**Background**

Small flying-service firms carry cargo, searchlights and film cameras to places that a vehicle can't reach. They need a battery-powered heavy-lift hexacopter drone that travels in a van and that two people can set up.

**Goals**

- Lift a 30 kg payload. With it aboard, full thrust is at least 1.2 times the weight, also in air at 55 °C.
- Hover for 45 minutes without payload.
- Weigh no more than 18 kg with batteries.
- Be ready to fly within 10 minutes of leaving the van, without tools. Batteries change within 2 minutes, also without tools.
- Land at 1 m/s sink with full payload on flat, hard ground, with nothing bent.

**Constraints**

- Supply: 44.4 V, from packs that customers already own: 22.2 V, 16 Ah, 15C, 190 × 76 × 65 mm, 2 kg each, with a QS8 plug that also carries the pack monitor's CAN bus.
- Payload: hangs from rails 155 mm apart on M5 screws. It needs room 280 mm wide and 480 mm high, and a 5-pole M12 socket for 4 A and signals.
- Take-off from a trailer deck 2.5 m wide, with the rotors inside its edges.
- Packed for the van, the largest piece fits 1.8 × 0.75 × 0.4 m.
- Outdoor use from -10 to 55 °C, with showers.
- Volume: 200 a year.
- Works cost: below €6,000 without batteries.
- The maker has a light-engineering works with plastics, machining, welding, sheet metal, coating and electronics assembly. Its suppliers offer castings, forgings, composites, extrusions, moulded rubber, motors and standard parts.

# The design

## What 30 kg asks of six rotors

I add up the aircraft early, because everything hangs on its mass: body 3.9 kg, cover 0.3, six arms 5.2, six rotors 2.4, legs 0.9, four packs 8. That is 20.7 kg, and 50.7 kg with payload, or 497 N.

The deck sets the propeller, whichever way the aircraft stands on it. Six discs with 48 mm between them span three diameters plus 96 mm. A 32-inch propeller needs 2,534 mm, which is too wide. A 30-inch one needs 2,382 mm and puts opposite rotors 1,620 mm apart.

I estimate 130 N a rotor at 4,250 rpm, so 780 / 497 = 1.57 times the weight. Cold air raises this: the structure's load case is 139 N, and -10 °C would give about 2 % more.

## Packs, arms and shell

Hover power is the ideal induced power divided by 0.6. I use 80 % of the charge.

| Choice | Option | At the brief's limits | Verdict |
|---|---|---|---|
| Packs | 2 | 25 min; full thrust draws 21C from 15C packs | out |
| | **4** | 37 min; 11C | taken |
| | 6 | 42 min, but 4 kg more | still short, and heavier |
| Arm joint | folds down | hangs about 570 mm below the joint; packed height is 400 mm | out |
| | folds sideways | neighbouring joints are 314 mm apart, arms 570 mm long | arms collide |
| | **plugs in** | a 63 mm plug and two latches | taken |
| Shells | carbon laminate | about 40 % lighter at equal thickness; 14 half shells an aircraft, 2,800 hand-laid mouldings a year | too dear |
| | **pressed aluminium** | minutes a piece | taken; costs mass |

The cost aim decides the last row for now, and the mass target pays for it.

A closed body carries the arms and keeps showers off the electrics. Four packs lie in a ring round the electrics, with their corners about 204 mm from the centre. With the deck's rim and the arms' leads outside them, the hull comes to 496 mm. Packs drop through a 350 mm hatch and slide outward under its rim.

## From rotor to hull

At 139 N, 508 mm beyond the joint, each arm brings 71 N m to its root. The root is a 71 mm tube with a 0.5 mm wall: 71,000 / 1,940 mm³ = 37 MPa in the plain tube, against 193 MPa yield. The hull's skin over a stub sees more, an estimated 75 MPa, and beside a weld 5052 yields near 90 MPa. Stress and fatigue along the seams must therefore be worked out before release.

A 60 mm spigot enters a socket with 0.1 mm of play and stops metal on metal at its shoulder. Two toggle latches pull with 150 N each, and safety catches hold them shut. A guide pin keys the arm 28 mm from home, and the connector halves meet 8 mm from home. Pins for clockwise and anticlockwise rotors stand on opposite sides, so an upright arm can't go into a socket of the wrong hand.

The arms rise 6° and the rotors lean inward with them. Under each motor a 3 mm plate, 105 mm across, takes the rotor's tilting moment out towards the pod's wall.

## Motor against propeller

| | Needed | Given |
|---|---|---|
| Torque, loaded hover at 3,390 rpm | 1.02 kW / 355 rad/s = 2.9 N m | 3.5 rated |
| Torque, full thrust | 2.0 kW / 445 rad/s = 4.5 N m | 5.5 peak |
| Speed at 42 V | 4,250 rpm | 110 × 42 = 4,620 unloaded |
| Current | 57 A | 80 A controller |

The drive is direct. Two 6902 bearings carry the shaft, and a circlip passes the thrust to the lower one, which bears on a shoulder in the base. Blades swing on 6 mm shoulder screws. A 45 g blade pulls about 0.045 × 445² × 0.17 = 1.5 kN.

## Legs that fold, and a 1 m/s landing

Legs 546 mm long, splayed 15.5°, hold the belly 585 mm up and leave the payload its room. They fold outward to level for the van.

I estimate 5.5 g at touchdown, to be tested. With skids that slide, each strut then takes 684 N. At the mouth of its upper fitting this gives 684 × 131 mm = 90 N m. The 22 × 0.8 mm tube sees 90,000 / 272 = 330 MPa. 7075-T6 yields near 500 MPa, while 6061 would yield near 240.

A pivot and an 8 mm detent pin 13.6 mm away hold each strut's 96 N m, so each takes 7 kN. Cheeks on hollow dowels pass this to two cross beams. Inside the hull a 30 × 20 × 3 mm box tube lies over each beam and leads its load into two ribs. The payload hangs from the same beams.

## Making 200 a year

| Pieces | Material | Process | What it asks of the shape |
|---|---|---|---|
| Hull and arm halves | aluminium 5052-H32, 0.6 and 0.5 mm | drawn, trimmed, pierced, TIG-welded | seams through the arms' axes, so that halves leave the tool |
| Deck, ribs, motor plates | 5052-H32 | laser-cut | flat; tabs locate ribs in the deck |
| Floor frames, stringers, antenna masts | 6061-T6 | sawn, drilled or tapped | straight |
| Sockets, spigots, motor bases, bells | 6061-T6 | turned, then milled | round bodies |
| Flux rings; shafts, cover studs | steel S235; stainless 303 | turned | one chucking |
| Beams, knuckles, hubs | 7075-T6 | milled | pockets with cutter radii |
| Cheeks, hub straps | 7075-T6 | laser-cut; cheeks' pivot and dowel holes reamed in a jig | flat |
| Dowels; struts, skids | 7075-T6 | turned; sawn tube | plain lengths |
| Cover; cover ring | polycarbonate | formed; routed | draft; flat |
| Belly plate, equipment tray | phenolic laminate | routed | flat |
| Tee halves; skid caps | PA6-GF30; EPDM | moulded, 1,600 and 800 a year | one half serves both sides of a tee |
| Distribution board | FR4, heavy copper | board house | round, six radial outlets |

Motors' stators and magnets, bearings, blades, controllers, latches, connectors and avionics are bought.

## Leads and the compass

Two packs in series give 44.4 V, and two such strings run in parallel. Full thrust draws 6 × 57 = 342 A, or 171 A a string, behind 175 A fuses, so it is for seconds only. The strings meet on the board under the equipment tray. Each arm has a loom of two 12 AWG wires and a signal pair, tied along its rib. It also needs an 80 A fuse on the board, where the payload and the power module need fuses of 4 A and 2 A; none of these is in the model yet. The payload's M12 socket sits in the belly.

The compass stands on 140 mm masts on the axis, where the level fields of the two strings cancel.

## Assembly and service

1. Weld the floor tubes, ribs, deck and hull halves; paint; bond in the sockets.
2. Screw belly plate and beams underneath, then hang the legs. Tighten the cheeks with pivots and pins in place.
3. Fit the board through the hatch. Wire the tray on the bench, stand it on edge, screw its four lugs to the board, then screw it down.
4. Weld each arm with its motor plate laid in, since the plate doesn't pass the pod's 88 mm opening. Bond plate and spigot, then fit motor and controller.
5. Plug in the arms, test the motors, fit propellers and packs, and twist on the cover.

For service the tray stands on edge again. Controllers unplug from below.

## Check against the brief

- **30 kg, thrust 1.2 times weight at 55 °C:** to be tested; I estimate 1.37.
- **45 minutes unloaded:** missed, about 37 (1.42 kWh × 0.8 / 1.86 kW). At 18 kg, hover would take 1.86 × (18 / 20.7)^1.5 = 1.51 kW, which gives just 45. That leaves nothing for an error in the guessed 0.6, so hover power must be measured.
- **18 kg:** missed by 2.7 kg. All but the packs must come down from 12.7 to 10 kg, the board's fuses and the cut-off included. Carbon would save 40 % of about 1.9 kg of shells, only 0.8 kg, so sockets, spigots, motors and floor frames must be weighed and priced again too; a way to 10 kg isn't shown yet, and the €6,000 may suffer.
- **Set-up in 10 minutes, packs in 2:** to be tested. Latches, detent pins, straps and a 14° bayonet cover need no tools.
- **1 m/s landing:** to be tested; I estimate first yield at 1.3 m/s.
- **44.4 V from customers' packs:** met, 2 × 22.2 V in series; the seats take 190 × 76 × 65 mm, the tray's QS8 sockets take power and CAN bus, and 171 A is under 15 × 16 = 240 A.
- **Payload rails, room and socket:** met; M5 holes 155 mm apart, 324 mm between the beams' ends for 280, 547 mm under the aerials for 480, and a 5-pole M12 socket rated 4 A.
- **2.5 m deck:** met, 2.38 m.
- **Packed size:** met, 1.59 × 0.65 × 0.32 m of 1.8 × 0.75 × 0.4 m, with legs folded and arms off.
- **-10 to 55 °C, showers:** to be tested. The hatch strip is open-cell foam, and hull and arms have drains; if spray gets through, the strip must become closed-cell. Heat isn't shown: packs in a closed hull warm above the 55 °C air, and their usual limit is 60 °C. Their rise has to be calculated, and the hull vented if it is too much. The arms' epoxy must be chosen for sun-heated skins.
- **200 a year:** not shown yet; the shells come from press tools, not from hand lay-up, but a trial draw must prove the stubs in H32 sheet, and welding, machining and assembly hours must be added up. Carbon ones would need a supplier for 2,800 a year.
- **€6,000:** not costed; parts and works hours must be priced before release. Pressed shells, sawn tubes and bought latches serve it.

Trade-offs, of which the first and the third break no need of the brief, but stay open until the buyer has been asked about them:

- With 30 kg aboard, hover lasts about 10 minutes.
- The arms' bending modes lie at an estimated 20 to 33 Hz, under the 36 Hz of an empty hover. The margin is about a tenth, so the first airframe needs a tap test. At 18 kg and -10 °C hover itself drops to 36 × √(18 / 20.7 × 263 / 288) = 32 Hz, so the arms must be made softer, until their modes lie well under that. A rotor that slows in a descent can still cross them, and the first flights must show that this does no harm.
- A hard landing with one skid end on a ridge would bend the skid.
- Unplugging the packs is the only hard stop. Nobody can safely reach them past turning rotors, so both strings need a latching cut-off, opened only by a guarded, two-step radio command that bypasses the flight controller, since a stray one would drop the aircraft. It adds mass, and room for it has to be found.

The model below still lacks the board's fuses, the cut-off, the softer arms and the saving down to 18 kg. I let nothing fly until the first three are in, and nothing go on sale until the fourth is.

design.py (build123d, millimetres) builds the pieces and their assembly, and ends with product, the parts list, where each made piece names the folder of its shop programs. Its other words: bodies: what moves as one, the first standing still; joins: how the copies of a body hold; joints: a tree, each at 0 in the pose drawn; stops: copies that meet at the end of a range; followers: pushed along until they touch; cables: drawn only; order: each copy with the way it comes from, and how far; show: about six seconds of the product at work; carries: the load of its use; yearly: how many are made in a year; spec: the ratings, loads, sizes and flows of such a product; drives: what moves each axis; tools: tool points with their payload; balances: it walks, flies, swims or balances; tolerances: datums, sizes and fits that matter, by piece. Part 1 of 4:

FILE: design.py
"""Heavy-lift hexacopter: 1620 wheelbase, six plug-in arms, folding propellers, two folding legs, bayonet cover."""

import functools
import math

from build123d import *


def sin(degrees):
    return math.sin(math.radians(degrees))


def cos(degrees):
    return math.cos(math.radians(degrees))


def tan(degrees):
    return math.tan(math.radians(degrees))


def polar(radius, degrees):
    return radius * cos(degrees), radius * sin(degrees)


def turned(point, degrees):
    x, y = point
    return x * cos(degrees) - y * sin(degrees), x * sin(degrees) + y * cos(degrees)


def mirrored(x, y):
    return [(x, y), (-x, y), (-x, -y), (x, -y)]


UP = (Align.CENTER, Align.CENTER, Align.MIN)
DOWN = (Align.CENTER, Align.CENTER, Align.MAX)
ONWARD = (Align.MIN, Align.CENTER, Align.CENTER)
CLEARANCE = {3: 3.4, 4: 4.5, 5: 5.5}  # drills for metric screws
PITCH = {3: 0.5, 4: 0.7, 5: 0.8, 6: 1}
BOND = 0.2  # epoxy line, on bare or anodised faces
FIT_UP = 0.1  # gap at a welded edge
LEAD_IN = 0.4
THIN, THICK = 2, 3  # sheets

# Layout: rotors 1 to 6, the nose toward -y
WHEELBASE = 1620
AZIMUTHS = (300, 0, 60, 120, 180, 240)
CLOCKWISE = (0, 2, 4)
RED = (0, 5)
PROPELLER_ANGLES = (78, 94, 93, 91, 86, 100)  # from each arm
RISE = 6  # of the arms; the rotors lean in by as much
APEX = 51  # the arms' axes meet this far above the belly
JOINT = 316  # along an arm's axis, from the apex

# Hull: z = 0 is the belly
WALL = 0.6  # drawn without an anneal, so it stays H32: 75 MPa over a stub at 139 N a rotor
HULL_H = 163
HULL_D, WAIST_Z, FLANK_R = 496, 80, 140
BELLY_EDGE_R, SHOULDER_R = 30, 6
ROOT_D = 71
STUB_BLEND = 40
COLLAR = 0.8  # of socket and spigot: the shells butt on it
BEAM_Y = 105
BELLY_BOLTS_X = (-140, -8, 8, 140)  # clear of the metal that the welds soften in the floor frames
POST_X, POST_Y = 48, 24
POSTS = mirrored(POST_X, POST_Y)
DRAIN_D, DRAINS = 4, [(0, 170), (0, -170)]
PAYLOAD_SOCKET, PAYLOAD_HOLE_D = (0, -75), 16.2  # for an M12 panel socket
AERIALS, AERIAL_HOLE_D = [(30, 160), (-30, 160)], 6.5  # for SMA bulkhead sockets

# Hatch and cover
HATCH_D = 350
LIP_R, LIP_H, LIP_BEND = 183, 5, 3  # stiffens the hatch's edge
STUD_R, STUD_ANGLES, TWIST = 194, (90, 210, 330), 14
STUD_D, STUD_HEAD_D, STUD_HEAD_H, STUD_CONE, STUD_THREAD_L = 5, 12, 2.5, 2, 8
KEY_SLOT_W, KEY_EYE_D = 5.6, 14
GASKET_D, GASKET_W, GASKET_T, GASKET_SQUEEZED = 428, 6, 8, 6  # 40 N in all at 5 kPa
COVER_T = 1
COVER_R, COVER_SKIRT = 222, 14  # the skirt falls at 45 degrees
COVER_DOME = [(166, 47), (127, 65), (78, 78), (0, 84)]  # above the cover's edge
COVER_Z = HULL_H + 1.5
COVER_RING_Z = HULL_H + GASKET_SQUEEZED
COVER_RING_BORE, COVER_RING_BEVEL, COVER_LUG_W = 408, 1.6, 22
COVER_RING_R = COVER_R - COVER_T / cos(45) - (COVER_RING_Z + THIN - COVER_RING_BEVEL - COVER_Z) - BOND
PLUNGER_LEAD, PLUNGER_HOLE_D = 15, 4.6  # an index plunger locks the bayonet; each keyhole has a hole for it, so the cover locks whichever way it goes on
PLUNGER_ANGLE = STUD_ANGLES[0] - PLUNGER_LEAD
PLUNGER_HOLES = [polar(STUD_R, a - PLUNGER_LEAD) for a in STUD_ANGLES]
PLUNGER = polar(STUD_R, PLUNGER_ANGLE)
PLUNGER_D, PLUNGER_THREAD_L, PLUNGER_PIN_D, PLUNGER_TRAVEL, PLUNGER_HEXAGON, PLUNGER_KNOB = 8, 8, 4, 4, (10, 5), (18, 14)  # M8 x 1
PLUNGER_SEAT_D, PLUNGER_NUT = 8.2, (13, 4)  # ISO 4035
WELL_W, WELL_DRAFT, WELL_R, WELL_Z = 38, 15, 3, COVER_RING_Z + THIN + COVER_T  # room for fingers round its knob

# Deck, ribs and floor
DECK_Z, DECK_D, DECK_T = 50, 420, 0.8
OPENING = (150, 190)
SEAT_L, SEAT_R, PAD_T, PAD_R = 213, 149, 1, 16
SEAT_WINDOW = (40, 50)  # under the pads
DECK_SLOT, DECK_SLOTS = (42, 11), mirrored(85, 48) + mirrored(101, 48)
CORNER_WINDOW = [(116, 116), (162, 116), (116, 162)]
CORNER_R = 4
STRAP_Y, STRAP_W, STRAP_T, STRAP_SLOT = 45, 20, 1.2, (22, 4)
FRAME_L, FRAME_W, FRAME_H, FRAME_WALL = 300, 20, 30, 3  # a box tube over each cross beam takes the gear's bending and twist into the ribs
STRINGER_W, STRINGER_WALL, STRINGER_L = 10, 1.5, 2 * BEAM_Y - FRAME_W - 2 * FIT_UP  # two square tubes between the frames carry the electrics
RIB_T, RIB_START = 1.5, 110
RIB_STEP_END = round((BEAM_Y + FRAME_W / 2) / sin(60) + RIB_T / 2 * tan(30) + FIT_UP, 1)
RIB_SNIPE = 10  # keeps a rib's weld to the floor off the floor frame
RIB_WINDOWS, RIB_WINDOW = ((154, 18), (191, 18)), (28, 20)
RIB_TABS, RIB_TAB_L = (120, 160, 197), 14  # locate a rib in the deck
LOOM_Z, LOOM_SIDES = 38, (1, -1, -1, 1, 1, -1)  # each loom runs on one side of its rib, clear of the packs' corners
TIES_R, TIE_HOLE_D, TIE_FOOT, TIE_BAND = (140, 190), 4.8, (9, 2), (2.5, 1)  # push-mount ties: foot across and high, band wide and thick
TRIM_ANGLE, TRIM_START, TRIM_DEPTH, TRIM_T = 7, 0.4, 4, 1.2  # rubber on the deck's rim where a loom rises past it
CLINCH_HOLE, CLINCH_D, CLINCH_H, CLINCH_SHANK, CLINCH_ACCESS_D = 5.4, 7.9, 2, 0.9, 9
BELLY_PLATE = (400, 226)
BELLY_WINDOW, BELLY_WINDOW_X = (128, 184), 124
BELLY_SLOT, BELLY_SLOT_Y = (96, 52), 64

# Latches, 60 x 22: x = 0 is the lever's pivot, the bail reaches toward +x
LATCH_L, LATCH_W, LATCH_T, LATCH_BASE = 60, 22, 1, (-30, 11.5)
LATCH_PIVOT_Z, LATCH_CROWN_R, LATCH_RIVET_D = 6.2, 4.8, 2.5
BAIL_D, BAIL_REACH, BAIL_PIVOT = 2, 24, (-5, 4.6)  # the pull passes 1.6 under the lever's pivot
BAIL_SPRING_D, BAIL_SPRING_X = 4.6, (5, 19)  # its two springs, 17 long when free, pull with 150 N
LEVER_W, LEVER_WINDOW = 12, (-25.5, -13.5)
CATCH_PIVOT, CATCH_W, CATCH_RIVET_D = (-27, 3.2), 6, 1.6
LATCH_HOLES, LATCH_HOLE_D = (8.5, -17), 3.2
KEEPER_ENDS, KEEPER_W, KEEPER_EDGE_H, KEEPER_HOLES = (-7.8, 18), 9.5, 3, (-4.2, 14)
KEEPER_X = -9
LATCH_X = KEEPER_X + BAIL_REACH - BAIL_D
KEEPER_SCREWS_X = [KEEPER_X - x for x in KEEPER_HOLES]
LATCH_SCREWS_X = [LATCH_X - x for x in LATCH_HOLES]

# Arm plug: x = 0 is the shoulder, +x points to the pod
PLUG_D, PLUG_PLAY, PLUG_L, PLUG_WALL = 60, 0.1, 63, 1
NOSE_D, NOSE_L, NOSE_LAND = 56, 3.5, 3  # the land is too short to wedge
RELIEF_D, RELIEF_END = 59, -30
ARM_WALL, STUB_PLAY = 0.5, 0.3  # on this hull the arms bend at 20 to 33 Hz, under the rotors' 36 Hz in an empty hover; 44 MPa at 139 N
SOCKET_LAND_D, SPIGOT_LAND_D = ROOT_D - 2 * WALL - STUB_PLAY, ROOT_D - 2 * ARM_WALL - STUB_PLAY
RING_W, SPIGOT_RING_BORE, SPIGOT_WEB = 6, 62, 2  # rings take the screws of keepers and latches
SOCKET_L, SOCKET_SEAT_L, SOCKET_VENT_D, SOCKET_VENT_Z = 78, 23, 18, 19
SEAL_BORE, SEAL_CORD, SEAL_SQUEEZED, SEAL_SEAT_D = 59, 2, 1.7, 65  # O-ring 59 x 2
GUIDE_D, GUIDE_L, GUIDE_X, GUIDE_SLOT_W, GUIDE_FLARE = 3, 6, KEEPER_SCREWS_X[1], 3.1, (12, 9)  # keys the arm 28 from home

# Connectors: length, width, pitch of the poles, pin
XT90, QS8 = (26, 13, 11, 4.5), (30, 15, 14, 8)
CONNECTOR_R, CONNECTOR_BACK, CONNECTOR_SHELL, CONNECTOR_FLANGE_T, CONNECTOR_EAR = 3.2, 10, 2, 1.5, 10
CONNECTOR_SHROUD, CONNECTOR_NOSE, CONNECTOR_LEAD_IN = 9.5, 9, 0.8  # the halves meet 8 from home
FLOAT, FLOAT_BUSH = 0.5, (4.2, 1.7, 7.5, 0.6)  # an arm's receptacle floats on two bushes: shank, length, flange, its thickness

# Motor 8120: z = 0 is the pod's top
MOTOR_D, MOTOR_H = 88, 34
BASE_T, BASE_BOSS_D, BASE_HUB_D, BASE_H = 2, 50, 33, 27.5
CARRIER_D, CARRIER_WALL, CARRIER_TOP, CARRIER_LEDGE_D, CARRIER_Z = 60.6, 1, 20.5, 63, 5  # the base's drum, on which the stator is bonded
PILOT_D, PILOT_L, PILOT_HOLE_D = 32, 2, 32.2  # centres the motor on its pod
MOTOR_BOLTS = [polar(20, 45 + 90 * k) for k in range(4)]
VENT_D, VENTS = 16, [polar(33.5, 60 * k) for k in range(6)]  # the phase plug passes through one
BEARING_BORE, BEARING_D, BEARING_W = 15, 28, 7  # 6902, ordered with clearance C3
BEARING_Z = (4, BASE_H - BEARING_W)
BEARING_SEAT_D, BEARING_SHOULDER_D = BEARING_D - 0.017, 25  # fit M6, from its lower limit
STATOR_D, STATOR_H, STATOR_Z, SLOTS, POLES = 81, 20, 6.5, 36, 42
END_TURN, AIR_GAP = 2.7, 0.3
FLUX_BORE, FLUX_Z, FLUX_H = 85.2, 3.6, 25
BELL_Z, BELL_REGISTER, BELL_BORE, BELL_T, BELL_EDGE = FLUX_Z + FLUX_H, 1.8, 82, 2, 1.5
BELL_BOSS_D, BELL_TOP = 32, 37
BELL_SLOTS, BELL_SLOT_Z, BELL_SLOT_H, BELL_CUTTER_D, BELL_CUTTER_R = 10, 29.4, 2.2, 25, 50
SHIM_D, SHIM_T = 21, 0.5  # DIN 988
WAVE_WASHER = (22, 15.2, 0.25, 0.9)  # outside, bore, sheet, working height; 1.58 high when free, it preloads both bearings with 35 N
BELL_FOOT = BASE_H + WAVE_WASHER[3] + SHIM_T
SHAFT_BORE, SHAFT_HEAD_D, SHAFT_HEAD_H, SHAFT_END_Z = 11.5, 18, 1.5, 0.6
JOURNAL_D = BEARING_BORE - 0.006  # fit g6, from its upper limit: the shaft slides through the inner rings by hand
SHAFT_SEAT_D, SHAFT_SEAT_Z, SHAFT_PRESS = 16, BELL_FOOT + 1, 0.03  # the journals pass the bell's bore untouched
CIRCLIP_GROOVE_D, CIRCLIP_GROOVE_W, CIRCLIP_T = 14.3, 1.1, 1  # DIN 471
CIRCLIP_Z = BEARING_Z[0] - SHIM_T - CIRCLIP_T

# Propeller 30 x 10 inch: z = 0 is the bell's top
PROPELLER_D, PROPELLER_PITCH = 762, 254
PIVOT_X, FORK_R, HUB_R = 33, 11, 16
PEDESTAL_D, PEDESTAL_H, YOKE_T, HUB_STRAP_T = 30, 7.5, 3.5, 3
HUB_BLOCK, HUB_BLOCK_R, HUB_BORE = (26, 28), 4, 16
HUB_BOLTS = [polar(11.5, 45 + 90 * k) for k in range(4)]
BLADE_ROOT_T, BLADE_WASHER, BLADE_EDGE = 6.6, (20, 6.4, 1), 0.8
FORK_BOLT_D, FORK_BOLT_L = 6, 16  # a blade's 1.5 kN bends this shoulder with 140 MPa
WASHER_M5, WASHER_M6 = (10, 5.3, 1), (12, 6.4, 1.6)  # ISO 7089
FORK_Z = PEDESTAL_H + YOKE_T
HUB_H = FORK_Z + BLADE_ROOT_T + 2 * BLADE_WASHER[2]
BLADE_Z = (FORK_Z + HUB_H) / 2
TOP_RPM = 4250  # governed, and reached down to 42 V: 130 N a rotor, 1.57 times the weight with 30 kg; hover is 2150 rpm empty and 3390 loaded
BLADE_DROOP, BLADE_CAMBER = 11, 0.04
BLADE_ROWS = [  # radius, leading edge, trailing edge, thickness, share of the full pitch
    (45, 11, -11, BLADE_ROOT_T, 0), (55, 12, -14, 4.9, 0.2), (66, 15, -28, 4.3, 0.58), (78, 18, -40, 4.3, 0.82),
    (92, 21, -44, 4.3, 0.92), (120, 23, -44, 4.2, 1), (155, 23, -41, 4, 1), (200, 21, -36, 3.6, 1),
    (250, 18, -30, 3.1, 1), (300, 14, -24, 2.6, 1), (345, 10, -19, 2.1, 1), (370, 6, -16, 1.7, 1), (PROPELLER_D / 2, 0, -13, 1.4, 1)]
BLADE_SHANK_ROWS = 4

# Arm and pod
POD_D, POD_H, POD_FACE_D, POD_EDGE_R, POD_BLEND, POD_OPENING_D = 128, 71, 111, 3, 26, 88
ROOT_L, NECK_D = 50, 50
POD = round((WHEELBASE / 2 + (POD_H / 2 + BELL_TOP + BLADE_Z) * sin(RISE)) / cos(RISE) - JOINT, 1)  # from the shoulder
ARM_DRAIN_X = 46  # lets out rain before it reaches the plug
MOTOR_PLATE_D, MOTOR_PLATE_T = 105, 3  # carries the rotor's tilting moment out to the pod's wall
MOTOR_PLATE_Z = POD_H / 2 - ARM_WALL - MOTOR_PLATE_T
ESC, ESC_FOOT_H, ESC_LUG_T, ESC_BOLTS, ESC_SOCKET_X = (70, 36, 17), 6, 3, [(0, 21.5), (0, -21.5)], 26
PHASE_PLUG_D, PHASE_PLUG_L = 14, 12  # MT60

# Legs: the origin is a pivot, +x points outward
LEG_PIVOT = (234, -44)  # from the middle of the belly
SPLAY, LEG_L, STRUT_X = 15.5, 546, -6
# Landing with 30 kg on skids that slide, 1 m/s of sink gives 5.5 g. Each g is 60 MPa in the struts, 46 in the beams, 65 in pivots and pins,
# 16 in the floor frames by their welds and 22 in the floor: nothing yields below 7 g, or 1.3 m/s
PIVOT_D, PIVOT_PLAY = 8, 0.03
LOCK, LOCK_D, LOCK_HOLE_D, LOCK_HEAD_D, LOCK_HEAD_H, LOCK_TIP = (8, 11), 8, 8.1, 12, 10, 8.5
BEAM_W, BEAM_H, BEAM_FLANGE, BEAM_WEB = 14, 20, 2.5, 2
BEAM_POCKETS = ((-134, -84), (-71, -14), (14, 71), (84, 134))
BEAM_WINDOW, BEAM_WINDOW_AT = (17, 15), (193, 15)  # behind the cheeks
BEAM_RELIEF, BEAM_RELIEF_X, BEAM_RAMP = 1, 148, 6  # past the floor frame the beam stands clear of the belly
BEAM_SLIP_D = 5  # the outer belly screws' holes let the beam's top stretch past the hull
BEAM_TOP = -THIN - LEG_PIVOT[1]
BEAM_STEP_X, BEAM_HEEL_X, STOP_Z = -26, -64, 4
STOP_GAP = 0.1  # a pinned leg stands this far off its stop, so the pin always enters
PAYLOAD_X = 155 / 2  # gimbal rails
CHEEK_T, CHEEK_R, CHEEK_FOOT, CHEEK_BOLTS = 3, 11, 1.5, [(-25, 15), (-56.5, 15)]
DOWEL_D, DOWEL_BORE, DOWEL_PLAY, DOWEL_SHORT = 6, 4.2, 0.02, 0.4  # hollow dowels round these bolts locate the cheeks and take their shear
CHEEK_WASHER = (12, 4.3, 1.6)  # DIN 7349: it bridges a dowel's hole
FOLD = 90 - SPLAY
UP_LOCK = turned(LOCK, FOLD)  # the pin's hole for a folded leg
PIVOT_WASHER_T = 1
TONGUE_T, TONGUE_R, LOBE_R, HEEL_X = BEAM_W - 2 * PIVOT_WASHER_T - 0.1, 9, 7.5, -20
NOTCH, NOTCH_R = (1, -12), 5.5  # in the tongue's outer edge
BEAM_NOSE = round(UP_LOCK[0] - LOBE_R - STOP_GAP, 1)
CUP_D, CUP_TOP, CUP_FLOOR, CUP_END, CUP_BOLT_Z = 26, -20, -26, -54, -42
STRUT_D, SKID_D, SKID_L = 22, 16, 632
STRUT_WALL, SKID_WALL = 0.8, 1
TUBE_PLAY = 0.1
TEE_WALL, TEE_L, TEE_H, TEE_FLOOR, TEE_GAP = 2.5, 56, 44, 11, 0.2
TEE_SEAT_D, TEE_WEB, TEE_SKID_BOLT_Y, TEE_PIN_Z, DRAFT = 8.5, 1.8, 20, 31, 2
TEE_BOLTS = [(STRUT_D / 2 + TEE_WALL - 1, 0, TEE_PIN_Z)] + [(SKID_D / 2 + TEE_WALL - 0.5, y, 0) for y in (-TEE_SKID_BOLT_Y, TEE_SKID_BOLT_Y)]  # their seats
STRUT_L = LEG_L + CUP_FLOOR - TEE_FLOOR
CAP_D, CAP_L, CAP_DEPTH, CAP_GRIP, CAP_NOSE_R, CAP_MOUTH_R = 26, 34, 28, 0.8, 9, 3
BELLY_Z = CAP_D / 2 + LEG_L * cos(SPLAY) - STRUT_X * sin(SPLAY) - LEG_PIVOT[1]

# Electrics
PACK = (65, 190, 76)
BOARD_D, BOARD_T, BOARD_HOLE_D = 124, 2, 3.2
SPACER_L, POST_L, STANDOFF_AF, STANDOFF_STUD = 8, 60, 5.5, 6
BOARD_Z = WALL + STRINGER_W + SPACER_L
OUTLET_R, OUTLET, LOOM_PLUG_L = 36, (26, 21, 10.4), 14  # XT90PW
OUTLET_LEGS, OUTLET_HOLE_D = [(0, 5.45), (0, -5.45)], 3.8
LAND_R, LAND_HOLE_D, DIAGONALS = 20, 4.8, (45, 135, 225, 315)  # for the strings' four screw terminals
TERMINAL_D, TERMINAL_H, TERMINAL_TAP, TERMINAL_WASHER = 10, 12, 9, (11, 5.3, 1.2)  # M5; DIN 6796, pressed flat
LUG_W, LUG_T, LUG_L, LUG_BARREL_D, LUG_BARREL_L = 11, 1.6, 22, 7.5, 13
TAP, PAYLOAD_TAP = (0, 56), (0, -56)  # fused outlets for the power module and the payload
TRAY, TRAY_Z, TRAY_R = 144, BOARD_Z + BOARD_T + POST_L, 10
TRAY_SLOT, TRAY_SLOT_X = (36, 8), 57  # all leads pass through the tray: the packs slide up to its edges
SUPPLY_HOLE, SUPPLY_HOLE_D = (0, 20), 10
INLET_X, INLET_Y = 47, 9.5  # the two packs of a string plug in side by side
FUSE, FUSE_AT, FUSE_SCREW_Y, FUSE_TAP = (16, 52, 16), (14, -12), 11, 7
SENSOR, SENSOR_BAR = (16, 24, 16), (10, 22, 2)  # its bar is bolted under the fuse's stud
AUTOPILOT, CUBE, UNIT_Y = (94, 44, 17), (38, 38, 16), 49
AUTOPILOT_SOCKETS = [(x, y) for x in (-38, -26, 26, 38) for y in (-12, 0, 12)]
RECEIVER, POWER_MODULE, RADIO, SIDE_X = (26, 44, 13), (26, 42, 12), (22, 44, 11), 30
MAST_H, MAST_D, MAST_TAP = 140, 6, 8
MASTS = [(10, 8), (-10, 8), (0, -16)]  # the compass fits one way only, on the axis, where the level fields of the two strings cancel
COUNTERSINK_D = 6.72  # ISO 10642, M3
ANTENNA_D, ANTENNA_H = 56, 14
AWG8, AWG12, PHASE, SIGNAL, TWIN = 6.2, 4.2, 3, 2, 3  # leads, over their insulation
SMA_D, SMA_PITCH, SMA_L, SMA_FLATS, SMA_NUT_T, AERIAL_D, AERIAL_L = 6.35, 25.4 / 36, 9, 8, 2, 10, 36  # thread 1/4-36
M12_FLANGE, M12_THREAD, M12_NUT = (20, 4), (16, 15), (19, 3)  # the payload's socket, in a thread M16 x 1.5


# ---------------------------------------------------------------- Body

def hull_profile(inset):
    """Half of the saucer's section, inset from the skin. Its top is dished, which leaves a lip round the hatch."""
    top, lip = HULL_H - inset, LIP_R + inset * tan(45 / 2)
    with BuildSketch() as profile:
        with BuildLine():
            reach = [HULL_D / 2 - FLANK_R + math.sqrt((FLANK_R - inset) ** 2 - (z - WAIST_Z) ** 2) for z in (inset, top)]
            flank = ThreePointArc((reach[0], inset), (HULL_D / 2 - inset, WAIST_Z), (reach[1], top))
            Polyline(flank @ 1, (lip, top), (lip - LIP_H, top - LIP_H), (0, top - LIP_H), (0, inset), flank @ 0)
        make_face()
        for corner, radius in ((flank @ 0, BELLY_EDGE_R - inset), (flank @ 1, SHOULDER_R - inset), ((lip, top), LIP_BEND + WALL - inset), ((lip - LIP_H, top - LIP_H), LIP_BEND + inset)):
            fillet(profile.vertices().sort_by_distance(corner)[0], radius)
    return profile.face()


def arm_axis(azimuth):
    """The frame at an arm's shoulder, in the hull."""
    return Pos(0, 0, APEX) * Rot(0, 0, azimuth) * Rot(0, -RISE, 0) * Pos(JOINT, 0, 0)


@functools.cache
def hull_form(inset, end):
    """The saucer with six blended stubs, which reach to end from the shoulders."""
    profile = hull_profile(inset)
    with BuildPart() as form:
        with BuildSketch(Plane.XZ.rotated((0, 0, 27))):
            add(profile)
        revolve(axis=Axis.Z)
        with Locations(*[arm_axis(a) * Pos(end, 0, 0) * Rot(0, 90, 0) * Rot(0, 0, 90) for a in AZIMUTHS]):
            Cylinder(ROOT_D / 2 - inset, JOINT / 2 + end, align=DOWN)
        fillet(form.edges().filter_by(GeomType.BSPLINE), STUB_BLEND + inset)
    return form.part


def above_seam(lift=0):
    """All that lies over the hull's seam, a cone through the arms' axes."""
    with BuildPart() as above:
        with BuildSketch(Plane.XZ.rotated((0, 0, 15))):
            far = 2 * JOINT
            Polygon((0, APEX + lift), (far, APEX + lift + far * tan(RISE)), (far, far), (0, far), align=None)
        revolve(axis=Axis.Z)
    return above.part


def hull_half(mode):
    """The shell over or under the seam, with the holes for the keepers."""
    skin, room, above = hull_form(0, -COLLAR), hull_form(WALL, WALL), above_seam()
    with BuildPart() as half:
        add(skin)
        add(room, mode=Mode.SUBTRACT)
        add(above, mode=mode)
        with Locations(*[arm_axis(a) * Pos(x, 0, 0) for a in AZIMUTHS for x in KEEPER_SCREWS_X]):
            Cylinder(CLEARANCE[3] / 2, ROOT_D + 2 * WALL, mode=Mode.SUBTRACT)
    return half.part


FLOOR_HOLES = [([(x, y) for x in BELLY_BOLTS_X for y in (-BEAM_Y, BEAM_Y)], CLEARANCE[4]), (POSTS, CLEARANCE[3]), (DRAINS, DRAIN_D),
               ([PAYLOAD_SOCKET], PAYLOAD_HOLE_D), (AERIALS, AERIAL_HOLE_D)]


def make_lower_hull():
    shell = hull_half(Mode.SUBTRACT)
    with BuildPart() as hull:
        add(shell)
        with BuildSketch():
            for spots, d in FLOOR_HOLES:
                with Locations(*spots):
                    Circle(d / 2)
        extrude(amount=2 * WALL, both=True, mode=Mode.SUBTRACT)
    return hull.part


def make_upper_hull():
    shell = hull_half(Mode.INTERSECT)
    with BuildPart() as hull:
        add(shell)
        with BuildSketch(Plane.XY.offset(HULL_H)):
            Circle(HATCH_D / 2)
            for angle in STUD_ANGLES:  # bayonet keyholes
                SlotArc(Edge.make_circle(STUD_R, start_angle=angle, end_angle=angle + TWIST), KEY_SLOT_W)
                with Locations(polar(STUD_R, angle + TWIST)):
                    Circle(KEY_EYE_D / 2)
            with Locations(*PLUNGER_HOLES):
                Circle(PLUNGER_HOLE_D / 2)
        extrude(amount=2 * LIP_H, both=True, mode=Mode.SUBTRACT)
    return hull.part


def make_ring(outside, bore, height):
    """Gasket, flux ring, bushes, washers and shims."""
    with BuildPart() as ring:
        with BuildSketch():
            Circle(outside / 2)
            Circle(bore / 2, mode=Mode.SUBTRACT)
        extrude(amount=height)
    return ring.part


def cover_well(inset):
    """The notch in the dome in which the plunger stands; it drains outward."""
    floor = Plane((*PLUNGER, WELL_Z - COVER_Z - inset), x_dir=(*PLUNGER, 0), z_dir=(0, 0, 1))
    with BuildPart() as well:
        with BuildSketch(floor):
            SlotCenterPoint((WELL_W, 0), (0, 0), WELL_W + 2 * inset * tan(45 - WELL_DRAFT / 2))
        extrude(amount=2 * WELL_W, taper=-WELL_DRAFT)
        fillet(well.edges().group_by(Axis.Z)[0], WELL_R + inset)
    return well.part


def cover_form(inset, radius):
    """The dome, inset from its skin, with the skirt run out to radius; z = 0 is the cover's edge."""
    skin = Edge.make_spline([Vector(COVER_R - COVER_SKIRT, COVER_SKIRT), *map(Vector, COVER_DOME)], tangents=[Vector(-1, 1), Vector(-1, 0)])
    dome = [skin @ (k / 16) + (skin % (k / 16)).rotate(Axis.Z, 90) * inset for k in range(17)]
    edge, well = COVER_R - radius - inset / cos(45), cover_well(inset)
    with BuildPart() as form:
        with BuildSketch(Plane.XZ):
            with BuildLine():
                Spline(*dome[:-1], (0, dome[-1].Y), tangents=[skin % 0, skin % 1])
                Polyline((0, dome[-1].Y), (0, -COVER_SKIRT), (radius, -COVER_SKIRT), (radius, edge), dome[0])
            make_face()
        revolve(axis=Axis.Z)
        add(well, mode=Mode.SUBTRACT)
    return form.part


def make_cover():
    skin, room = cover_form(0, COVER_R), cover_form(COVER_T, COVER_R + COVER_T)
    with BuildPart() as cover:
        add(skin)
        add(room, mode=Mode.SUBTRACT)
        with Locations((*PLUNGER, WELL_Z - COVER_Z)):
            Hole(PLUNGER_SEAT_D / 2, 2 * COVER_T)
    return cover.part


def make_cover_ring():
    with BuildPart() as ring:
        Cylinder(COVER_RING_R, THIN, align=UP)
        chamfer(ring.edges().sort_by(Axis.Z)[-1], COVER_RING_BEVEL)  # bonding face for the skirt
        with BuildSketch() as window:
            Circle(COVER_RING_BORE / 2)
            for angle in (*STUD_ANGLES, PLUNGER_ANGLE):  # lugs
                SlotCenterPoint(polar(COVER_R, angle), polar(STUD_R, angle), COVER_LUG_W, mode=Mode.SUBTRACT)
            fillet([v for v in window.vertices() if math.hypot(v.X, v.Y) > STUD_R + CORNER_R and v.X < COVER_RING_BORE / 2 - 0.01], CORNER_R)
        extrude(amount=THIN, mode=Mode.SUBTRACT)
        with Locations(*[polar(STUD_R, a) for a in STUD_ANGLES]):
            Hole(CLEARANCE[3] / 2)
        with Locations(PLUNGER):
            Hole(PLUNGER_SEAT_D / 2)
    return ring.part


STUD_GRIP = WALL + GASKET_SQUEEZED


def make_cover_stud():
    """z = 0 is the shoulder under the cover ring. The head's cone leads it under the rim."""
    with BuildPart() as stud:
        Cylinder(STUD_D / 2, STUD_GRIP, align=DOWN)
        with Locations((0, 0, -STUD_GRIP)):
            Cylinder(STUD_HEAD_D / 2, STUD_HEAD_H, align=DOWN)
        chamfer(stud.edges().filter_by(GeomType.CIRCLE).group_by(SortBy.RADIUS)[-1].sort_by(Axis.Z)[-1], STUD_CONE)
        Cylinder(3 / 2, STUD_THREAD_L, align=UP)  # M3
        chamfer(stud.edges().sort_by(Axis.Z)[-1], LEAD_IN)
    return stud.part


STRAP_SLOT_X = (PACK[0] + STRAP_SLOT[1]) / 2 - 0.5
STRAP_SLOTS = mirrored(STRAP_SLOT_X, STRAP_Y)


def make_deck():
    with BuildPart() as deck:
        with BuildSketch() as plan:
            Circle(DECK_D / 2)
            RectangleRounded(*OPENING, CORNER_R, mode=Mode.SUBTRACT)
            with Locations(*DECK_SLOTS):
                SlotOverall(*DECK_SLOT, rotation=90, mode=Mode.SUBTRACT)
            with PolarLocations(0, 4):
                Polygon(*CORNER_WINDOW, align=None, mode=Mode.SUBTRACT)
            fillet([v for v in plan.vertices() if min(abs(v.X), abs(v.Y)) > SEAT_L / 2], CORNER_R)
            with PolarLocations(SEAT_R, 4), Locations(*STRAP_SLOTS):
                SlotOverall(*STRAP_SLOT, rotation=90, mode=Mode.SUBTRACT)
            with PolarLocations(SEAT_R, 4), Locations((0, STRAP_Y), (0, -STRAP_Y)):
                RectangleRounded(*SEAT_WINDOW, 2 * CORNER_R, mode=Mode.SUBTRACT)
            with PolarLocations(0, 6), Locations(*[(r, 0) for r in RIB_TABS]):
                Rectangle(RIB_TAB_L + 2 * FIT_UP, RIB_T + 2 * FIT_UP, mode=Mode.SUBTRACT)
        extrude(amount=DECK_T)
    return deck.part


def in_arm_plane(x, z):
    """A point of an arm's frame as radius and height in the hull."""
    r, h = turned((JOINT + x, z), RISE)
    return r, APEX + h


def make_rib():
    """Flat, x the radius and y the height. It carries the deck, and the socket's tail lies on its tip."""
    inset, seat = WALL + FIT_UP, -SOCKET_TUBE_D / 2 - BOND / 2
    profile, stub = hull_profile(inset), ROOT_D / 2 - inset
    tail, tip = -SOCKET_L - CORNER_R, SOCKET_SEAT_L - SOCKET_L
    with BuildPart() as rib:
        with BuildSketch() as side:
            add(profile)
            Polygon(*[in_arm_plane(x, z) for x, z in ((-JOINT / 2, -stub), (0, -stub), (0, 0), (-JOINT / 2, 0))], align=None)
            fillet(side.vertices().sort_by_distance(in_arm_plane(-SOCKET_L, -stub))[0], STUB_BLEND + inset)
            step = WALL + FRAME_H + FIT_UP  # sits over the floor frame
            Polygon((RIB_START, step), (RIB_STEP_END, step), (RIB_STEP_END, -step), in_arm_plane(tip, -ROOT_D), in_arm_plane(tip, seat),
                    in_arm_plane(tail, seat), (DECK_D / 2, DECK_Z), (RIB_START, DECK_Z), align=None, mode=Mode.INTERSECT)
            chamfer(side.vertices().sort_by_distance((RIB_STEP_END, inset))[0], RIB_SNIPE)
            with Locations(*RIB_WINDOWS):
                RectangleRounded(*RIB_WINDOW, 2 * CORNER_R, mode=Mode.SUBTRACT)
            with Locations(*[(r, DECK_Z) for r in RIB_TABS]):
                Rectangle(RIB_TAB_L, 2 * DECK_T)
            with Locations(*[(r, LOOM_Z) for r in TIES_R]):
                Circle(TIE_HOLE_D / 2, mode=Mode.SUBTRACT)
        extrude(amount=RIB_T)
    return rib.part


def box_tube(length, width, height, wall):
    """Along x, lying on z = 0."""
    with BuildPart() as tube:
        with BuildSketch(Plane.YZ), Locations((0, height / 2)):
            Rectangle(width, height)
            Rectangle(width - 2 * wall, height - 2 * wall, mode=Mode.SUBTRACT)
        extrude(amount=length / 2, both=True)
    return tube.part


def make_floor_frame():
    """The clinch nuts are pressed into its lower wall through the holes above them."""
    tube = box_tube(FRAME_L, FRAME_W, FRAME_H, FRAME_WALL)
    with BuildPart() as frame:
        add(tube)
        with Locations(*[(x, 0, FRAME_H) for x in BELLY_BOLTS_X]):
            CounterBoreHole(CLINCH_HOLE / 2, CLINCH_ACCESS_D / 2, FRAME_H / 2)
    return frame.part


def make_stringer():
    tube = box_tube(STRINGER_L, STRINGER_W, STRINGER_W, STRINGER_WALL)
    with BuildPart() as stringer:
        add(tube)
        with Locations((POST_Y, 0), (-POST_Y, 0)):
            Hole(CLEARANCE[3] / 2)
    return stringer.part


def make_belly_plate():
    with BuildPart() as plate:
        with BuildSketch():
            RectangleRounded(*BELLY_PLATE, CORNER_R)
            with Locations((BELLY_WINDOW_X, 0), (-BELLY_WINDOW_X, 0)):
                RectangleRounded(*BELLY_WINDOW, 4 * CORNER_R, mode=Mode.SUBTRACT)
            with Locations((0, BELLY_SLOT_Y), (0, -BELLY_SLOT_Y)):
                RectangleRounded(*BELLY_SLOT, 4 * CORNER_R, mode=Mode.SUBTRACT)
            with Locations(*[(x, y) for x in BELLY_BOLTS_X for y in (-BEAM_Y, BEAM_Y)]):
                Circle(CLEARANCE[4] / 2, mode=Mode.SUBTRACT)
            with Locations(*POSTS):
                Circle(CLEARANCE[3] / 2, mode=Mode.SUBTRACT)
        extrude(amount=THIN)
    return plate.part


def connector_screws(size):
    return [(side * (size[0] + CONNECTOR_EAR) / 2, 0) for side in (1, -1)]


def connector_window(size, play):
    """Length, width and corner radius of the cut-out for a connector's body."""
    return size[0] + 2 * play, size[1] + 2 * play, CONNECTOR_R


FUSE_SCREWS = [(side * FUSE_AT[0], side * FUSE_AT[1] + y) for side in (1, -1) for y in (FUSE_SCREW_Y, -FUSE_SCREW_Y)]


def make_equipment_tray():
    with BuildPart() as tray:
        with BuildSketch():
            RectangleRounded(TRAY, TRAY, TRAY_R)
            with Locations(*mirrored(INLET_X, INLET_Y)):  # the inlets come from below, on their leads
                RectangleRounded(*connector_window(QS8, BOND), mode=Mode.SUBTRACT)
                with Locations(*connector_screws(QS8)):
                    Circle(CLEARANCE[3] / 2, mode=Mode.SUBTRACT)
            with Locations(*mirrored(TRAY_SLOT_X, UNIT_Y)):  # for signal and aerial leads
                SlotOverall(*TRAY_SLOT, rotation=90, mode=Mode.SUBTRACT)
            with Locations(*POSTS, *FUSE_SCREWS):
                Circle(CLEARANCE[3] / 2, mode=Mode.SUBTRACT)
            with Locations(SUPPLY_HOLE):
                Circle(SUPPLY_HOLE_D / 2, mode=Mode.SUBTRACT)
        extrude(amount=THICK)
        with Locations(*[Location((x, y, 0), (180, 0, 0)) for x, y in MASTS]):
            CounterSinkHole(CLEARANCE[3] / 2, COUNTERSINK_D / 2, counter_sink_angle=90)
    return tray.part


def make_antenna_mast():
    with BuildPart() as mast:
        Cylinder(MAST_D / 2, MAST_H, align=UP)
        with Locations((0, 0, 0), (0, 0, MAST_H)):
            Cylinder(3 / 2, 2 * MAST_TAP, mode=Mode.SUBTRACT)  # M3
    return mast.part


def make_distribution_board():
    with BuildPart() as board:
        with BuildSketch():
            Circle(BOARD_D / 2)
            with Locations(*POSTS):
                Circle(BOARD_HOLE_D / 2, mode=Mode.SUBTRACT)
            with PolarLocations(LAND_R, 4, DIAGONALS[0]):
                Circle(LAND_HOLE_D / 2, mode=Mode.SUBTRACT)
            with PolarLocations(OUTLET_R, 6), Locations(*OUTLET_LEGS):
                Circle(OUTLET_HOLE_D / 2, mode=Mode.SUBTRACT)
        extrude(amount=BOARD_T)
    return board.part


# ---------------------------------------------------------------- Arms

@functools.cache
def arm_form(inset, start):
    """The tapered arm with its barrel pod, from start on."""
    root, barrel = ROOT_D / 2 - inset, Edge.make_three_point_arc((POD_FACE_D / 2, -POD_H / 2), (POD_D / 2, 0), (POD_FACE_D / 2, POD_H / 2))
    with BuildPart() as form:
        with BuildSketch(Plane.XZ.shift_origin((POD, 0, 0))):
            with BuildLine():
                side = CenterArc(barrel.arc_center, barrel.radius - inset, -45, 90)
                Polyline(side @ 1, (0, (side @ 1).Y), (0, (side @ 0).Y), side @ 0)
            make_face()
        revolve(axis=Axis((POD, 0, 0), (0, 0, 1)))
        with BuildSketch():
            neck = POD - POD_D / 4
            Polygon((start, 0), (neck, 0), (neck, NECK_D / 2 - inset), (ROOT_L, root), (start, root), align=None)
        revolve(axis=Axis.X)
        fillet(form.edges().filter_by(GeomType.BSPLINE), POD_BLEND + inset)
        for side in (-1, 1):
            with Locations((POD, 0, side * (POD_H - inset))):
                Box(2 * POD_D, 2 * POD_D, POD_H, mode=Mode.SUBTRACT)
        fillet([e for face in form.faces().filter_by(Plane.XY) for e in face.edges()], POD_EDGE_R - inset)
    return form.part


def arm_half(keep):
    """The shell over or under the seam, with the holes for its latch."""
    skin, room = arm_form(0, COLLAR), arm_form(ARM_WALL, -ARM_WALL)
    with BuildPart() as half:
        add(skin)
        add(room, mode=Mode.SUBTRACT)
        split(bisect_by=Plane.XY, keep=keep)
        with Locations(*[(x, 0, 0) for x in LATCH_SCREWS_X]):
            Cylinder(CLEARANCE[3] / 2, 2 * ROOT_D, mode=Mode.SUBTRACT)
    return half.part


POD_HOLES = [([(0, 0)], PILOT_HOLE_D), (VENTS, VENT_D), (MOTOR_BOLTS, CLEARANCE[4]), (ESC_BOLTS, CLEARANCE[3])]


def make_arm_top():
    shell = arm_half(Keep.TOP)
    with BuildPart() as top:
        add(shell)
        with BuildSketch(Plane((POD, 0, 0))):
            for spots, d in POD_HOLES:
                with Locations(*spots):
                    Circle(d / 2)
        extrude(amount=POD_H, mode=Mode.SUBTRACT)
    return top.part


def make_arm_bottom():
    shell = arm_half(Keep.BOTTOM)
    with BuildPart() as bottom:
        add(shell)
        for x, d in ((POD, POD_OPENING_D), (ARM_DRAIN_X, DRAIN_D)):
            with Locations((x, 0, 0)):
                Cylinder(d / 2, POD_H, align=DOWN, mode=Mode.SUBTRACT)
    return bottom.part


SOCKET_BORE = PLUG_D + PLUG_PLAY
SOCKET_TUBE_D = SOCKET_BORE + 2 * PLUG_WALL
SOCKET_GROOVE = (KEEPER_SCREWS_X[1] + RING_W / 2, KEEPER_SCREWS_X[0] - RING_W / 2)  # between its two rings
SOCKET_RING_X = KEEPER_SCREWS_X[1] - RING_W / 2 - LEAD_IN
SOCKET_OUTSIDE = [  # diameter, x; from the tail
    (SOCKET_TUBE_D - 2 * LEAD_IN, -SOCKET_L), (SOCKET_TUBE_D, LEAD_IN - SOCKET_L), (SOCKET_TUBE_D, SOCKET_RING_X), (SOCKET_LAND_D - 2 * LEAD_IN, SOCKET_RING_X),
    (SOCKET_LAND_D, SOCKET_RING_X + LEAD_IN), (SOCKET_LAND_D, -COLLAR), (ROOT_D, -COLLAR), (ROOT_D, 0)]
SOCKET_INSIDE = [  # from the mouth
    (SEAL_SEAT_D, 0), (SEAL_SEAT_D, -SEAL_SQUEEZED), (SOCKET_BORE + 3 * LEAD_IN, -SEAL_SQUEEZED), (SOCKET_BORE, -SEAL_SQUEEZED - 1), (SOCKET_BORE, THICK - SOCKET_L)]
SPIGOT_END = LATCH_SCREWS_X[1] + RING_W / 2
SPIGOT_RECESS = (LATCH_SCREWS_X[0] + RING_W / 2, LATCH_SCREWS_X[1] - RING_W / 2)  # between its two rings
SPIGOT_RECESS_D = SPIGOT_LAND_D - 1.8 * PLUG_WALL
SPIGOT_NOSE = [  # diameter, x; from the nose to the collar
    (NOSE_D, -PLUG_L), (PLUG_D, NOSE_L - PLUG_L), (PLUG_D, NOSE_L + NOSE_LAND - PLUG_L), (RELIEF_D, NOSE_L + NOSE_LAND + 1.5 - PLUG_L),
    (RELIEF_D, RELIEF_END), (PLUG_D, RELIEF_END + 1.5), (PLUG_D, 0), (ROOT_D, 0), (ROOT_D, COLLAR)]
SPIGOT_LAND = [(SPIGOT_LAND_D - 2 * LEAD_IN, SPIGOT_END), (SPIGOT_LAND_D, SPIGOT_END - LEAD_IN), (SPIGOT_LAND_D, COLLAR)]  # from the bonded end

SPIGOT_INSIDE = [
    (SPIGOT_RING_BORE, SPIGOT_END), (SPIGOT_RING_BORE, SPIGOT_WEB), (PLUG_D - 2 * PLUG_WALL, SPIGOT_WEB), (PLUG_D - 2 * PLUG_WALL, RELIEF_END + 3),
    (RELIEF_D - 1.8 * PLUG_WALL, RELIEF_END + 1.5), (RELIEF_D - 1.8 * PLUG_WALL, THICK - PLUG_L)]
GUIDE_Y = SOCKET_LAND_D / 2 - GUIDE_L  # the pin's tip
GUIDE_FLOOR = GUIDE_Y - 0.25
GUIDE_SLOT = [(-PLUG_L, GUIDE_FLARE[1] / 2), (GUIDE_FLARE[0] - PLUG_L, GUIDE_SLOT_W / 2)]


def make_socket():
    """The guide pin stands at +y; for an anticlockwise rotor socket and spigot are bonded in half a turn round, so the hands don't swap."""
    with BuildPart() as socket:
        with BuildSketch():
            Polygon(*[(x, d / 2) for d, x in SOCKET_OUTSIDE + SOCKET_INSIDE], (THICK - SOCKET_L, 0), (-SOCKET_L, 0), align=None)
            with Locations((SOCKET_GROOVE[0], SOCKET_TUBE_D / 2)):
                Rectangle(SOCKET_GROOVE[1] - SOCKET_GROOVE[0], RING_W, align=Align.MIN, mode=Mode.SUBTRACT)
        revolve(axis=Axis.X)
        with BuildSketch(Plane.YZ.offset(-SOCKET_L)):
            RectangleRounded(*connector_window(XT90, FLOAT + BOND))
            with Locations(*connector_screws(XT90)):
                Circle(3 / 2)  # M3
            with Locations((0, SOCKET_VENT_Z), (0, -SOCKET_VENT_Z)):  # the plug pushes the air out here
                Circle(SOCKET_VENT_D / 2)
        extrude(amount=THICK, mode=Mode.SUBTRACT)
        with Locations(*[(x, 0, 0) for x in KEEPER_SCREWS_X]):
            Cylinder(3 / 2, ROOT_D, mode=Mode.SUBTRACT)  # M3
        with Locations(Location((GUIDE_X, 0, 0), (-90, 0, 0))):
            Cylinder((GUIDE_D - 0.02) / 2, ROOT_D, align=UP, mode=Mode.SUBTRACT)
    return socket.part


def make_spigot():
    with BuildPart() as spigot:
        with BuildSketch():
            Polygon(*[(x, d / 2) for d, x in SPIGOT_NOSE + SPIGOT_LAND[::-1] + SPIGOT_INSIDE], (THICK - PLUG_L, 0), (-PLUG_L, 0), align=None)
            with Locations((SPIGOT_RECESS[0], 0)):
                Rectangle(SPIGOT_RECESS[1] - SPIGOT_RECESS[0], SPIGOT_RECESS_D / 2, align=Align.MIN, mode=Mode.SUBTRACT)
        revolve(axis=Axis.X)
        with BuildSketch(Plane.YZ.offset(-PLUG_L)):
            RectangleRounded(*connector_window(XT90, BOND / 2))
            with Locations(*connector_screws(XT90)):
                Circle(3 / 2)  # M3
        extrude(amount=THICK, mode=Mode.SUBTRACT)
        with Locations(*[(x, 0, 0) for x in LATCH_SCREWS_X]):
            Cylinder(3 / 2, ROOT_D, mode=Mode.SUBTRACT)  # M3
        with BuildSketch(Plane.XZ.offset(-GUIDE_FLOOR)):  # the guide pin's flared slot takes the arm's twist
            SlotCenterPoint((-PLUG_L, 0), (GUIDE_X + 1, 0), GUIDE_SLOT_W)
            Polygon(*[(x, -z) for x, z in GUIDE_SLOT], *GUIDE_SLOT[::-1], align=None)
        extrude(amount=-RING_W, mode=Mode.SUBTRACT)
    return spigot.part


def make_motor_plate():
    with BuildPart() as plate:
        with BuildSketch():
            Circle(MOTOR_PLATE_D / 2)
            for spots, d in POD_HOLES:
                with Locations(*spots):
                    Circle(d / 2, mode=Mode.SUBTRACT)
        extrude(amount=MOTOR_PLATE_T)
    return plate.part


# ---------------------------------------------------------------- Motors and propellers

BASE_OUTSIDE = [  # diameter, z; from the top
    (BASE_HUB_D - 2 * LEAD_IN, BASE_H), (BASE_HUB_D, BASE_H - LEAD_IN), (BASE_HUB_D, CARRIER_TOP), (CARRIER_D - 2 * LEAD_IN, CARRIER_TOP), (CARRIER_D, CARRIER_TOP - LEAD_IN),
    (CARRIER_D, STATOR_Z), (CARRIER_LEDGE_D, STATOR_Z), (CARRIER_LEDGE_D, BASE_T), (MOTOR_D, BASE_T), (MOTOR_D, 0)]
CARRIER_BORE = CARRIER_D - 2 * CARRIER_WALL
BASE_PILOT = [(PILOT_D - 2 * LEAD_IN, -PILOT_L), (PILOT_D, LEAD_IN - PILOT_L), (PILOT_D, 0)]
BASE_UPPER_SEAT = [(BEARING_D + 2 * LEAD_IN, BASE_H), (BEARING_SEAT_D, BASE_H - LEAD_IN), (BEARING_SEAT_D, BEARING_Z[1]), (BEARING_SHOULDER_D, BEARING_Z[1])]
BASE_LOWER_SEAT = [(BEARING_D + 2 * LEAD_IN, -PILOT_L), (BEARING_D + LEAD_IN, LEAD_IN - PILOT_L), (BEARING_D + LEAD_IN, BEARING_Z[0] - LEAD_IN), (BEARING_SEAT_D, BEARING_Z[0]),
                   (BEARING_SEAT_D, BEARING_Z[0] + BEARING_W), (BEARING_SHOULDER_D, BEARING_Z[0] + BEARING_W)]


def make_motor_base():
    with BuildPart() as base:
        with BuildSketch(Plane.XZ):
            Polygon(*[(d / 2, z) for d, z in BASE_OUTSIDE + BASE_PILOT[::-1] + BASE_LOWER_SEAT + BASE_UPPER_SEAT[::-1]], align=None)
            with Locations((BASE_BOSS_D / 2, BASE_T)):  # the air passes under the drum
                Rectangle(MOTOR_D, CARRIER_Z - BASE_T, align=Align.MIN, mode=Mode.SUBTRACT)
            with Locations((BASE_HUB_D / 2, STATOR_Z)):
                Rectangle((CARRIER_BORE - BASE_HUB_D) / 2, BASE_H, align=Align.MIN, mode=Mode.SUBTRACT)
        revolve(axis=Axis.Z)
        with Locations(*VENTS):
            Cylinder(VENT_D / 2, BASE_T, align=UP, mode=Mode.SUBTRACT)
        with Locations(*MOTOR_BOLTS):
            Hole(4 / 2)  # M4
        with Locations(*ESC_BOLTS):
            Hole(3 / 2)  # M3
    return base.part


BELL_REGISTER_D = FLUX_BORE - 0.05
BELL_TOP_SIDE = [  # diameter, z; from the boss
    (BELL_BOSS_D, BELL_TOP), (BELL_BOSS_D, MOTOR_H), (MOTOR_D - 2 * BELL_EDGE, MOTOR_H), (MOTOR_D, MOTOR_H - BELL_EDGE), (MOTOR_D, BELL_Z)]
BELL_UNDERSIDE = [
    (BELL_REGISTER_D, BELL_Z), (BELL_REGISTER_D, BELL_Z - BELL_REGISTER), (BELL_BORE, BELL_Z - BELL_REGISTER), (BELL_BORE, MOTOR_H - BELL_T),
    (BELL_BOSS_D, MOTOR_H - BELL_T), (BELL_BOSS_D, BELL_FOOT)]
BELL_HOLE_D = SHAFT_SEAT_D - SHAFT_PRESS


def make_bell():
    """With ring, magnets and shaft it is balanced to grade G 6.3, by epoxy inside the skirt; with its propeller it is trimmed on the arm to 10 g mm."""
    with BuildPart() as bell:
        with BuildSketch(Plane.XZ):
            bore = [(BELL_HOLE_D, BELL_FOOT), (BELL_HOLE_D, BELL_TOP - LEAD_IN), (BELL_HOLE_D + 2 * LEAD_IN, BELL_TOP)]
            Polygon(*[(d / 2, z) for d, z in BELL_TOP_SIDE + BELL_UNDERSIDE + bore], align=None)
        revolve(axis=Axis.Z)
        with Locations((0, 0, BELL_SLOT_Z)), PolarLocations(BELL_CUTTER_R, BELL_SLOTS):  # cooling slots
            Cylinder(BELL_CUTTER_D / 2, BELL_SLOT_H, align=UP, mode=Mode.SUBTRACT)
        with Locations(*HUB_BOLTS):
            Hole(3 / 2, 2 * BELL_TOP)  # M3
    return bell.part


def make_flux_ring():
    return make_ring(MOTOR_D, FLUX_BORE, FLUX_H)


SHAFT_OUTSIDE = [  # diameter, z; from the circlip's end. The head carries the thrust and pilots the hub
    (JOURNAL_D - 2 * LEAD_IN, SHAFT_END_Z), (JOURNAL_D, SHAFT_END_Z + LEAD_IN), (JOURNAL_D, SHAFT_SEAT_Z - 0.8), (SHAFT_SEAT_D, SHAFT_SEAT_Z),
    (SHAFT_SEAT_D, BELL_TOP), (SHAFT_HEAD_D, BELL_TOP), (SHAFT_HEAD_D, BELL_TOP + SHAFT_HEAD_H)]


def make_motor_shaft():
    with BuildPart() as shaft:
        with BuildSketch(Plane.XZ):
            Polygon(*[(d / 2, z) for d, z in SHAFT_OUTSIDE], (0, BELL_TOP + SHAFT_HEAD_H), (0, SHAFT_END_Z), align=None)
        revolve(axis=Axis.Z)
        with BuildSketch(Plane.XY.offset(CIRCLIP_Z)):
            Circle(BEARING_BORE)
            Circle(CIRCLIP_GROOVE_D / 2, mode=Mode.SUBTRACT)
        extrude(amount=CIRCLIP_GROOVE_W, mode=Mode.SUBTRACT)
        Hole(SHAFT_BORE / 2, 2 * BELL_TOP)
    return shaft.part


def yoke_outline():
    """The plan of hub and strap: three circles joined by their tangents."""
    lean = math.degrees(math.acos((HUB_R - FORK_R) / PIVOT_X))
    x, y = polar(FORK_R, lean)
    with BuildSketch() as plan:
        Circle(HUB_R)
        with PolarLocations(0, 2):
            Polygon(polar(HUB_R, -lean), (PIVOT_X + x, -y), (PIVOT_X + x, y), polar(HUB_R, lean), align=None)
        with PolarLocations(PIVOT_X, 2):
            Circle(FORK_R)
    return plan.sketch


HUB_PILOT = (SHAFT_HEAD_D + 0.05, SHAFT_HEAD_H + 0.5)
BLADE_PIVOTS = [(PIVOT_X, 0), (-PIVOT_X, 0)]
BLADE_HOLE_D = FORK_BOLT_D + 0.1


def make_hub():
    outline = yoke_outline()
    with BuildPart() as hub:
        Cylinder(PEDESTAL_D / 2, PEDESTAL_H, align=UP)
        with BuildSketch(Plane.XY.offset(PEDESTAL_H)):
            add(outline)
        extrude(amount=YOKE_T)
        with BuildSketch(Plane.XY.offset(FORK_Z)):
            RectangleRounded(*HUB_BLOCK, HUB_BLOCK_R)
        extrude(amount=HUB_H - FORK_Z)
        Cylinder(HUB_PILOT[0] / 2, HUB_PILOT[1], align=UP, mode=Mode.SUBTRACT)
        for spots, d in ((HUB_BOLTS, CLEARANCE[3]), (BLADE_PIVOTS, BLADE_HOLE_D), ([(0, 0)], HUB_BORE)):
            with Locations(*spots):
                Hole(d / 2, 2 * HUB_H)
    return hub.part


def make_hub_strap():
    outline = yoke_outline()
    with BuildPart() as strap:
        with BuildSketch():
            add(outline)
            for spots, d in ((HUB_BOLTS, CLEARANCE[3]), (BLADE_PIVOTS, BLADE_HOLE_D)):
                with Locations(*spots):
                    Circle(d / 2, mode=Mode.SUBTRACT)
        extrude(amount=HUB_STRAP_T)
    return strap.part


def blade_chord(row, hand):
    """Leading and trailing edge of a section as (y, z). The pitch lifts the leading edge a little and drops the trailing edge more; both droop toward the tip."""
    radius, lead, trail, _, share = row
    slope = share * PROPELLER_PITCH / (2 * math.pi * radius)
    droop = BLADE_DROOP * ((radius - BLADE_ROWS[0][0]) / (PROPELLER_D / 2 - BLADE_ROWS[0][0])) ** 2
    return [(hand * y, slope * (y - lead / 2) - droop) for y in (lead, trail)]


CHORD_SHARES = [0, 0.04, 0.12, 0.3, 0.5, 0.75, 1]
CROWN = [0, 0.42, 0.78, 1, 0.88, 0.5, 0]


def camber_line(row, hand):
    """Points from the leading to the trailing edge. The arch fades out toward the root."""
    _, lead, trail, _, share = row
    first, last = map(Vector, blade_chord(row, hand))
    return [first + (last - first) * u + Vector(0, BLADE_CAMBER * share * (lead - trail) * 4 * u * (1 - u)) for u in CHORD_SHARES]


def blade_section(row, hand):
    """An undercambered aerofoil, which squares off toward the root."""
    radius, _, _, thickness, share = row
    line = camber_line(row, hand)
    land = BLADE_EDGE + (thickness - BLADE_EDGE) * max(1 - share / BLADE_ROWS[3][4], 0) ** 2
    with BuildSketch(Plane.YZ.offset(radius - PIVOT_X)) as section:
        with BuildLine():
            for side, part in ((1, 0.85), (-1, -0.15)):
                add(Edge.make_spline([p + Vector(0, side * land / 2 + part * (thickness - land) * c) for p, c in zip(line, CROWN)], parameters=CHORD_SHARES))
            for end in (line[0], line[-1]):
                Line(end - Vector(0, land / 2), end + Vector(0, land / 2))
        make_face()
    return section.face().moved(Location(Plane.YZ.offset(radius - PIVOT_X)))


def make_blade(hand):
    """A bought carbon blade; hand 1 turns anticlockwise seen from above, -1 clockwise. The origin is the pivot."""
    # The bush that is laid up in its eye is one with it
    sections = [blade_section(row, hand) for row in BLADE_ROWS]
    with BuildPart() as blade:
        loft(sections[:BLADE_SHANK_ROWS + 1])
        loft(sections[BLADE_SHANK_ROWS:])
        with BuildSketch():
            Circle(FORK_R)
            Rectangle(BLADE_ROWS[0][0] - PIVOT_X, 2 * FORK_R, align=ONWARD[:2])
            Circle(BLADE_HOLE_D / 2, mode=Mode.SUBTRACT)
        extrude(amount=BLADE_ROOT_T / 2, both=True)
    return blade.part


# ---------------------------------------------------------------- Legs

def beam_outline():
    """x across the aircraft, y up from the pivots' level. Each nose stops a knuckle's heel from above and its lobe from inside."""
    under, px = BEAM_TOP - BEAM_H, LEG_PIVOT[0]
    end = [(px + BEAM_HEEL_X - 8, under), (px + BEAM_HEEL_X, STOP_Z), (px + BEAM_NOSE, STOP_Z), (px + BEAM_NOSE, LOCK[1] + CHEEK_R),
           (px + BEAM_STEP_X, LOCK[1] + CHEEK_R), (px + BEAM_STEP_X, BEAM_TOP - BEAM_RELIEF), (BEAM_RELIEF_X + BEAM_RAMP, BEAM_TOP - BEAM_RELIEF), (BEAM_RELIEF_X, BEAM_TOP)]
    with BuildSketch() as side:
        Polygon(*end, *[(-x, z) for x, z in end[::-1]], align=None)
        fillet([v for v in side.vertices() if any(math.dist((abs(v.X), v.Y), end[k]) < 0.01 for k in (0, 1, 4))], 5.5)
    return side.sketch


BEAM_BOLTS = [(side * (LEG_PIVOT[0] + x), z) for side in (1, -1) for x, z in CHEEK_BOLTS]
BEAM_BELLY_HOLES = [([(x, 0) for x in BELLY_BOLTS_X[1:3]], CLEARANCE[4]), ([(x, 0) for x in BELLY_BOLTS_X[::3]], BEAM_SLIP_D)]
BEAM_POCKET_R = 4.5
